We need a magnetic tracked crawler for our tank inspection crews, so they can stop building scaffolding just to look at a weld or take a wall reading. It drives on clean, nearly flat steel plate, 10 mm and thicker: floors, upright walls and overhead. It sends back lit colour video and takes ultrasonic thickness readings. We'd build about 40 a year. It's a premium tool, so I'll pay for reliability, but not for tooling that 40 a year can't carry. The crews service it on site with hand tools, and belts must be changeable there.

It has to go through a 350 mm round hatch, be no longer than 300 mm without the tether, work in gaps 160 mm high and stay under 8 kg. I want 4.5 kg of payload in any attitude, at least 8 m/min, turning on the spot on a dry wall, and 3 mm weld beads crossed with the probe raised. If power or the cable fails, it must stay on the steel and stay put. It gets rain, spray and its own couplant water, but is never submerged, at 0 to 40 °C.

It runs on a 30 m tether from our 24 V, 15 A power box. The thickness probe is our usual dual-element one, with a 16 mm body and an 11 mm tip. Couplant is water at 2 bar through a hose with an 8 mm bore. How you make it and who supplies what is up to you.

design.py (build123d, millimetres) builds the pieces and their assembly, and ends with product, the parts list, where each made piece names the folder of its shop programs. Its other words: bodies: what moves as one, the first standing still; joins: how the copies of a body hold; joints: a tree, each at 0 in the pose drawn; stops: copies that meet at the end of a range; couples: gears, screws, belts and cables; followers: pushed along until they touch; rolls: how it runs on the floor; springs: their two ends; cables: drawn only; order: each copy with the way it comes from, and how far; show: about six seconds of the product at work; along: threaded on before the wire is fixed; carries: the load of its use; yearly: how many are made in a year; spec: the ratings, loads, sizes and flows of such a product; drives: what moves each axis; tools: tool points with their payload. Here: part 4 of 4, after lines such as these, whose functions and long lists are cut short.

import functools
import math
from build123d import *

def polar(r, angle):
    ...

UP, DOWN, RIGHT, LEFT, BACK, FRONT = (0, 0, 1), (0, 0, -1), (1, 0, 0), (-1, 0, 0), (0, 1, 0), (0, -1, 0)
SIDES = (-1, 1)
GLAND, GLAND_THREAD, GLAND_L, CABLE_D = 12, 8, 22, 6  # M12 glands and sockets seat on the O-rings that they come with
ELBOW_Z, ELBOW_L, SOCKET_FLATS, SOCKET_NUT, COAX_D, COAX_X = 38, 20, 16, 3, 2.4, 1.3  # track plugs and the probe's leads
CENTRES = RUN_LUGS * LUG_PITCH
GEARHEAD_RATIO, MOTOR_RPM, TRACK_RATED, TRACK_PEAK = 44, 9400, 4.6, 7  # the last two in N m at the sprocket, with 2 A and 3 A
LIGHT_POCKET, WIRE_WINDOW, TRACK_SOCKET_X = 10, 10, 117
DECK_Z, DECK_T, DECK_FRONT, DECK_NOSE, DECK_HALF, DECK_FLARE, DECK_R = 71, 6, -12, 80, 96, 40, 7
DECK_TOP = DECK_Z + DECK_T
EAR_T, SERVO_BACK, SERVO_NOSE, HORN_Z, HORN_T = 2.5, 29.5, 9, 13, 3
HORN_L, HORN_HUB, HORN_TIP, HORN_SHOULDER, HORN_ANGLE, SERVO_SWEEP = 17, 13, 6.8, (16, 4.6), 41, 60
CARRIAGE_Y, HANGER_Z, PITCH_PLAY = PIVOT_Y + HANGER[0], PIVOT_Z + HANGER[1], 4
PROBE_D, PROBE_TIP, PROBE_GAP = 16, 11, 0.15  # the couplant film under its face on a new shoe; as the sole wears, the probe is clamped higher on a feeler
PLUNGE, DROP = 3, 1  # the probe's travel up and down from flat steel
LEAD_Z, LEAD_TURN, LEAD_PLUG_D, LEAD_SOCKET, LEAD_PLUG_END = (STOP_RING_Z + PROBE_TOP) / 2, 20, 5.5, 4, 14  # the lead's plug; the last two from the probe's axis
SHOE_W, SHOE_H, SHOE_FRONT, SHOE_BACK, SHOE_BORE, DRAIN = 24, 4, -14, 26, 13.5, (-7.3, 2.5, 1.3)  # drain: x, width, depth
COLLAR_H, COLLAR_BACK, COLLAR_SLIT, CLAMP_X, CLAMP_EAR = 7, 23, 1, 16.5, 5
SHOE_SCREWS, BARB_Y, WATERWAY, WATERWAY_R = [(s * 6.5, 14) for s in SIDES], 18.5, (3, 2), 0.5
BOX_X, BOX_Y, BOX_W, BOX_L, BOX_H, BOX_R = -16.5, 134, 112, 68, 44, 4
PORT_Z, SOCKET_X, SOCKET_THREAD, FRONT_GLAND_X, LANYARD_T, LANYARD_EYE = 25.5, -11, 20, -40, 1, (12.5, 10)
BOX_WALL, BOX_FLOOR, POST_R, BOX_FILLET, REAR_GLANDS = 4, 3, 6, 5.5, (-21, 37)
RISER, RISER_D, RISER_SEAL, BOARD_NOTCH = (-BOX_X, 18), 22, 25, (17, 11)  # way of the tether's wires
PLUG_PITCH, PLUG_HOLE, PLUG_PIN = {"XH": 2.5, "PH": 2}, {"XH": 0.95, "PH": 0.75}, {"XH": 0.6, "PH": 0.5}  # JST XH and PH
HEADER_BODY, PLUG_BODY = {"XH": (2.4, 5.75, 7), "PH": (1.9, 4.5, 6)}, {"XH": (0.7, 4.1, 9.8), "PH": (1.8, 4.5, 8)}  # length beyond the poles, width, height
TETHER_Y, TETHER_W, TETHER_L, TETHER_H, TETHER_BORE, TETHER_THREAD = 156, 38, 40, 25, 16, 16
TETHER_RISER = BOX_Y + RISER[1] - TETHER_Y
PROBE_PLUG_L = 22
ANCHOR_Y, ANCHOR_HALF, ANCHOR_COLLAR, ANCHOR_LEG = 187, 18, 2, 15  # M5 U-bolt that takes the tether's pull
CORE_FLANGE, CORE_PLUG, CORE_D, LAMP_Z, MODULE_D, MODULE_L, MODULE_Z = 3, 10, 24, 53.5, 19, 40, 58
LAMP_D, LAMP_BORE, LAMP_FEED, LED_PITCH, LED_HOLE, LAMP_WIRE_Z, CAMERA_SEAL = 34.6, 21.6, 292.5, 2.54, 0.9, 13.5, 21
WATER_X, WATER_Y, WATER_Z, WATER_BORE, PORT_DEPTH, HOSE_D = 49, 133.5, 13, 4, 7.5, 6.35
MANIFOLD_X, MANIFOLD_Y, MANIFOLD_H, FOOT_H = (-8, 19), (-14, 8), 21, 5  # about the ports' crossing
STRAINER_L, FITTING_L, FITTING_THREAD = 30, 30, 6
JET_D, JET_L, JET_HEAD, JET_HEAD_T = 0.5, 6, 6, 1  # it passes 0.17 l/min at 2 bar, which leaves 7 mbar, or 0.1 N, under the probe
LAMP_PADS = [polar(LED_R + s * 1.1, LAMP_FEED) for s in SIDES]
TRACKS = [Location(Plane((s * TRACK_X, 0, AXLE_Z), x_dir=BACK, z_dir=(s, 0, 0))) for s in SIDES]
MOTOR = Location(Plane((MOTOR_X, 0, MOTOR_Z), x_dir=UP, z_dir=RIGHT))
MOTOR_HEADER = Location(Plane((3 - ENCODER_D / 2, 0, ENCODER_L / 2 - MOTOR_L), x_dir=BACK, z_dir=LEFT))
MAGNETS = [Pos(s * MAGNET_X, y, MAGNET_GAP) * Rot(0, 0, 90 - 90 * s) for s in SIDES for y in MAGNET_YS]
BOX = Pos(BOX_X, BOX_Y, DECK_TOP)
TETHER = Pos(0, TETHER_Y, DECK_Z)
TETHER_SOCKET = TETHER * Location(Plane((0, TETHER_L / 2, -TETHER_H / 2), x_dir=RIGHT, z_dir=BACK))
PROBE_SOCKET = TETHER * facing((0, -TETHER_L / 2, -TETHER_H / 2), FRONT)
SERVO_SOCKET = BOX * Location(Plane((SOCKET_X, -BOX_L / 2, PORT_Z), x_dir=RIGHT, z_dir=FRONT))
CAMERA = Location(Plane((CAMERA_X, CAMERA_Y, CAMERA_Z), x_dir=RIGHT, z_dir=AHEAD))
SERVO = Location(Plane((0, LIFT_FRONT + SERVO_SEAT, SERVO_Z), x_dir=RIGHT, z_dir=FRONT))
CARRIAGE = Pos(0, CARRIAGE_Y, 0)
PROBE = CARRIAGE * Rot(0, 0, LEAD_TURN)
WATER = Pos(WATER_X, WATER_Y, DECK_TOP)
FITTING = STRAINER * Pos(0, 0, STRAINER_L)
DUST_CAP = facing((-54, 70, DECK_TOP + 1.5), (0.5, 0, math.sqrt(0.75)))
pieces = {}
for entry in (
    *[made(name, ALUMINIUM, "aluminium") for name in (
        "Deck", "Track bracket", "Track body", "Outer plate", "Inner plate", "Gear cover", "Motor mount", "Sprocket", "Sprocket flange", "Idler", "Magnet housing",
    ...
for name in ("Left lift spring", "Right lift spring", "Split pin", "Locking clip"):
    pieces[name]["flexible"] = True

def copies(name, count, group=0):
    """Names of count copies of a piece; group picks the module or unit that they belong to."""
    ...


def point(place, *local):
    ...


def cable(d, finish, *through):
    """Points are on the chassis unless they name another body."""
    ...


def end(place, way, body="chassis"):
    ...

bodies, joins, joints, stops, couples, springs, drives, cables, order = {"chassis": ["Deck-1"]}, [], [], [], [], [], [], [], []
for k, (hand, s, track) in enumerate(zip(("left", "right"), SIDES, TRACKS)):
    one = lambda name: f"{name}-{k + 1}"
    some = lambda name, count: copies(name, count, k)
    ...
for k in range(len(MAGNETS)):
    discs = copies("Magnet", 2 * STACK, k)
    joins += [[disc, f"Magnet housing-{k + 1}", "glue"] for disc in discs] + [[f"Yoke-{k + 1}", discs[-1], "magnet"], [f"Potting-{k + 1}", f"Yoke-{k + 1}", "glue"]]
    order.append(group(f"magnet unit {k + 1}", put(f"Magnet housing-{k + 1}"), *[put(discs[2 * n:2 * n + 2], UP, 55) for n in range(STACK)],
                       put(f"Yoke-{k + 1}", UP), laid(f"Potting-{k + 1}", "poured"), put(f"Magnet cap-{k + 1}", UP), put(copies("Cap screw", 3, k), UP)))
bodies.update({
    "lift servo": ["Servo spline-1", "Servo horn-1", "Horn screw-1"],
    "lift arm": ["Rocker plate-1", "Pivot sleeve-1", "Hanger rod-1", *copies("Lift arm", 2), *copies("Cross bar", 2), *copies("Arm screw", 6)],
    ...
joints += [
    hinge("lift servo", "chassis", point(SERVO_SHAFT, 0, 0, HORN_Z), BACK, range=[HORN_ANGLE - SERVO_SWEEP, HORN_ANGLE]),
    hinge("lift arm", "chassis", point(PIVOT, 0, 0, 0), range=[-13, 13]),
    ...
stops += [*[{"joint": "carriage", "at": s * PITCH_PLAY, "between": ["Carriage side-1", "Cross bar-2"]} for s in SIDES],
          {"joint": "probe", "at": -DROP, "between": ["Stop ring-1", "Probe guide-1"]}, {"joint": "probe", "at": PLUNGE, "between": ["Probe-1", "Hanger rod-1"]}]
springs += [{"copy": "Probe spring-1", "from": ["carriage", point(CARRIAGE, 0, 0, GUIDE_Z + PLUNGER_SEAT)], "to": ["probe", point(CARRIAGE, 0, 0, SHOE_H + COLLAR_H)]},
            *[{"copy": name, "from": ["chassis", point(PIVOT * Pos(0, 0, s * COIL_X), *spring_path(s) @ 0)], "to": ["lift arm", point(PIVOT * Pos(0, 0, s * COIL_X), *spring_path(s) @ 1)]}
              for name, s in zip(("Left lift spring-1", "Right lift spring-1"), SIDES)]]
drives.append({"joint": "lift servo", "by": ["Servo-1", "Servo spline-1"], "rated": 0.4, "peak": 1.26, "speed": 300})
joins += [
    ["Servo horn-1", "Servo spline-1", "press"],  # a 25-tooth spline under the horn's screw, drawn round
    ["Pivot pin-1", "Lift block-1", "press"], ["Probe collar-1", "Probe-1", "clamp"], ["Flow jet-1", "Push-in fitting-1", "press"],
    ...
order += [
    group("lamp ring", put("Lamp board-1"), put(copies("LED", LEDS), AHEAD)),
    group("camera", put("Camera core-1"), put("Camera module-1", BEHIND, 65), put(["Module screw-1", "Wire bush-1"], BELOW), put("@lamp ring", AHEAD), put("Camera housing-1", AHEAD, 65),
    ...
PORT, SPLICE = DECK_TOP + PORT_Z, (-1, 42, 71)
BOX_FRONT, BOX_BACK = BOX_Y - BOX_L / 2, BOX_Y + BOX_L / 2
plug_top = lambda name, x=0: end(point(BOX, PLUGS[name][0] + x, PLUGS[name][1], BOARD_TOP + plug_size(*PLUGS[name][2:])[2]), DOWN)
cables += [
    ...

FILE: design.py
    # servo: the round cable is spliced under a moulded sleeve to the servo's own flat lead, which hangs in a loop behind the pivot
    cable(CABLE_D, "black rubber", end((BOX_X + SOCKET_X, BOX_FRONT - 42, PORT), FRONT), (-13.5, 24.5, 100), (7.5, 27, 94.5), (11.5, 60.5, 92), (-2, 66, 81.5), (-4, 55, 74),
          end(SPLICE, FRONT)),
    *[cable(1.2, finish, end(point(SERVO, 0, k, -SERVO_BACK - 3), BACK), (-6, 25, 67 + k), (-15 - 0.7 * k, 26, 64 + 0.7 * k), (-17 - k, 26, 57.5 - 0.3 * k), (-11 - 0.7 * k, 26, 52 - 0.7 * k),
            (-3, 26, 51 - k), (3 + k, 28, 57), (2 + k, 33, 66), end((SPLICE[0] + k, *SPLICE[1:]), BACK))
      for k, finish in ((1.2, "orange plastic"), (0, "#a02818 plastic"), (-1.2, "#4a2c22 plastic"))],
    # probe lead and couplant hose, slack for the lift
    *[cable(COAX_D, "#4a2c22 rubber", end(point(PROBE, 0, -LEAD_PLUG_END, LEAD_Z + z), (*polar(1, LEAD_TURN - 90), 0), "probe"),
            *[["carriage", [x, CARRIAGE_Y + y, high + z]] for x, y, high in ((10, -22, 38), (18.5, -22, 37.5), (22, -13, 39), (22, 4, 41), (22.5, 18, 49), (20, 28, 56), (11, 31, 57.5))],
            (2.5, 106, 58.5 + z), end(point(PROBE_SOCKET, 0, 0, PROBE_PLUG_L)[:2] + [DECK_Z - TETHER_H / 2 + z], BACK)) for z in (-COAX_X, COAX_X)],
    *[cable(1.8, "#4a2c22 rubber", end(point(TETHER, x, GLAND_THREAD - TETHER_L / 2, -3 - TETHER_H / 2), BACK), end(point(TETHER, x, TETHER_L / 2 - 8, -3 - TETHER_H / 2), BACK))
      for x in (-COAX_X, COAX_X)],
    cable(HOSE_D, "clear", end(point(FITTING, 0, 0, FITTING_L - 4), FRONT), end(point(FITTING, 0, 0, FITTING_L + 3.4), FRONT), (56.5, 26.5, 99), (46.5, 14, 106), (31.5, 13.5, 108.5),
          (14, 43.5, 106.5), end((0, CARRIAGE_Y + BARB_Y, DECK_TOP), DOWN), end(point(CARRIAGE, 0, BARB_Y, SHOE_H + COLLAR_H + 12), DOWN, "probe")),
    cable(8.3, "yellow rubber", end(point(TETHER_SOCKET, 0, 0, 63), BACK), point(TETHER_SOCKET, 0, 3, 85), end(point(TETHER_SOCKET, 0, -6, 115), BACK),
          end(point(TETHER_SOCKET, 0, -6, 170), BACK)),
    # the tether's mesh grip, and the rope that takes its pull to the anchor and leaves the plug slack
    cable(9.6, "stainless steel", end(point(TETHER_SOCKET, 0, -6, 115), BACK), end(point(TETHER_SOCKET, 0, -6, 165), BACK)),
    cable(2, "stainless steel", point(TETHER_SOCKET, 0, -11, 116), *[(0, ANCHOR_Y + y, DECK_TOP + ANCHOR_COLLAR + ANCHOR_HALF + z) for y, z in
          ((22, -5), (2, 3.3), (-3.6, 1), (-1.5, -3.5), (8, -4.5), (22, -7))]),
    # lanyard of the dust cap
    cable(1.3, "black rubber", end(point(SERVO_SOCKET, *LANYARD_EYE, LANYARD_T), FRONT), (-19, 90, 115.5), (-30, 84, 116), (-42, 79, 107), point(DUST_CAP, -6, 0, 22)),
    # flat leads in the box
    cable(1.4, "red plastic", end(point(BOX, FRONT_GLAND_X, 2 - BOX_L / 2, PORT_Z), BACK), point(BOX, -39, -11, PORT_Z + 1), plug_top("left")),
    cable(1.4, "red plastic", end(point(BOX, REAR_GLANDS[1], BOX_L / 2 - 2, PORT_Z), FRONT), point(BOX, REAR_GLANDS[1], 11, PORT_Z + 1), plug_top("right")),
    cable(1.4, "grey plastic", end(point(BOX, REAR_GLANDS[0], BOX_L / 2 - 2, PORT_Z), FRONT), point(BOX, REAR_GLANDS[0], 21, PORT_Z), plug_top("camera")),
    cable(1.4, "orange plastic", end(point(BOX, SOCKET_X, 9 - BOX_L / 2, PORT_Z), BACK), point(BOX, SOCKET_X, -20, PORT_Z), plug_top("servo")),
    # plus, minus, data and video from the tether's socket; each group of wires is drawn as one
    *[cable(1.6, finish, end(point(TETHER, x, TETHER_L / 2 - 8, 2.5 - TETHER_H / 2), FRONT), end(point(TETHER, x, TETHER_RISER + 8, 2.5 - TETHER_H / 2), FRONT),
            end(point(TETHER, x, TETHER_RISER, -2), UP), end(point(BOX, RISER[0] + x, RISER[1], 19), UP), point(BOX, RISER[0] - 1 + 2 * x, 11, 26.5), plug_top("tether", pole * PLUG_PITCH["XH"]))
      for x, pole, finish in ((-2.6, -3.5, "red plastic"), (-0.9, -0.5, "black plastic"), (0.9, 2, "blue plastic"), (2.6, 4, "grey plastic"))],
    # flat leads from each track's socket, along the inner plate, to the motor's plug in the body's window
    *[cable(1.2, "red plastic", *[point(track, *p) for p in ((TRACK_SOCKET_X, 0, -20.5), (TRACK_SOCKET_X - 5, 0, -16.8), (100, 0, -19), (60, 0, -22), (49, 0, -22))],
            end(point(track * MOTOR * MOTOR_HEADER, 0, 0, PLUG_BODY["XH"][2]), (s, 0, 0)))
      for s, track in zip(SIDES, TRACKS)],
    # lamp wires
    *[cable(0.9, finish, *[point(CAMERA, *p) for p in ((*pad, LAMP_Z), (*pad, 40), (3 + x, -15.3, 24), (x, -15.8, 16.3), (x, -13.2, LAMP_WIRE_Z), (x, -9.4, LAMP_WIRE_Z), (x, -6.6, 14.6), (x, -5.5, MODULE_Z - MODULE_L))])
      for pad, x, finish in zip(LAMP_PADS, (-0.6, 0.6), ("red plastic", "black plastic"))]]

product = {
    "name": "Magnetic tracked inspection crawler, ultrasonic build",
    "yearly": 40,
    "pieces": pieces,
    "bodies": bodies,
    "joins": joins,
    "joints": joints,
    "stops": stops,
    "couples": couples,
    "followers": [{"joint": "lift arm", "between": ["Rocker plate-1", "Servo horn-1"], "toward": -1}],
    "springs": springs,
    "drives": drives,
    "rolls": {"along": list(FRONT), "wheels": [["left track", "Sprocket-1"], ["right track", "Sprocket-2"], ["front caster", "Tyre-1"], ["rear caster", "Tyre-2"]]},
    "tools": [{"on": "Deck-1", "at": [0, CENTRES / 2, DECK_TOP], "payload_kg": 4.5}],
    "carries": [{"on": ["Deck-1"], "newtons": 45}],
    "cables": cables,
    "order": order,
    "show": [
        {"light": True, "move": {"lift servo": HORN_ANGLE, "probe": -DROP}, "seconds": 1},
        {"move": {"roll": 250}, "seconds": 1.8},
        {"move": {"lift servo": 0, "probe": 0}, "seconds": 1},
        {"move": {"roll": 400}, "seconds": 1.5, "steady": True},
        {"move": {"lift servo": HORN_ANGLE, "probe": -DROP}, "seconds": 0.8}],
    "spec": {
        "size": [277, 279, 127], "grams": 6200, "volts": 24, "watts": 105,
        "loads": [*[{"on": housing, "newtons": 170, "way": list(DOWN)} for housing in copies("Magnet housing", len(MAGNETS))],  # the magnets' pull
                  *[{"joint": f"{hand} track", "newton_metres": TRACK_PEAK} for hand in ("left", "right")]],
        "hot": {"Probe-1": 40},
        "flows": [{"of": "water", "bar": 2, "bore": 3, "in": point(WATER, MANIFOLD_X[1] + 32, 0, WATER_Z), "out": point(FITTING, 0, 0, -FITTING_THREAD - 4)},
                  {"of": "water", "bar": 2, "bore": JET_D, "in": point(FITTING, 0, 0, -FITTING_THREAD - 4), "out": point(FITTING, 0, 0, FITTING_L - 7)},
                  {"of": "water", "bar": 0.02, "bore": 1, "in": point(CARRIAGE, 0, BARB_Y, SHOE_H + COLLAR_H + 11), "out": point(CARRIAGE, 0, (SHOE_BORE + PROBE_TIP) / 4, PROBE_GAP + 0.5)}]},
}
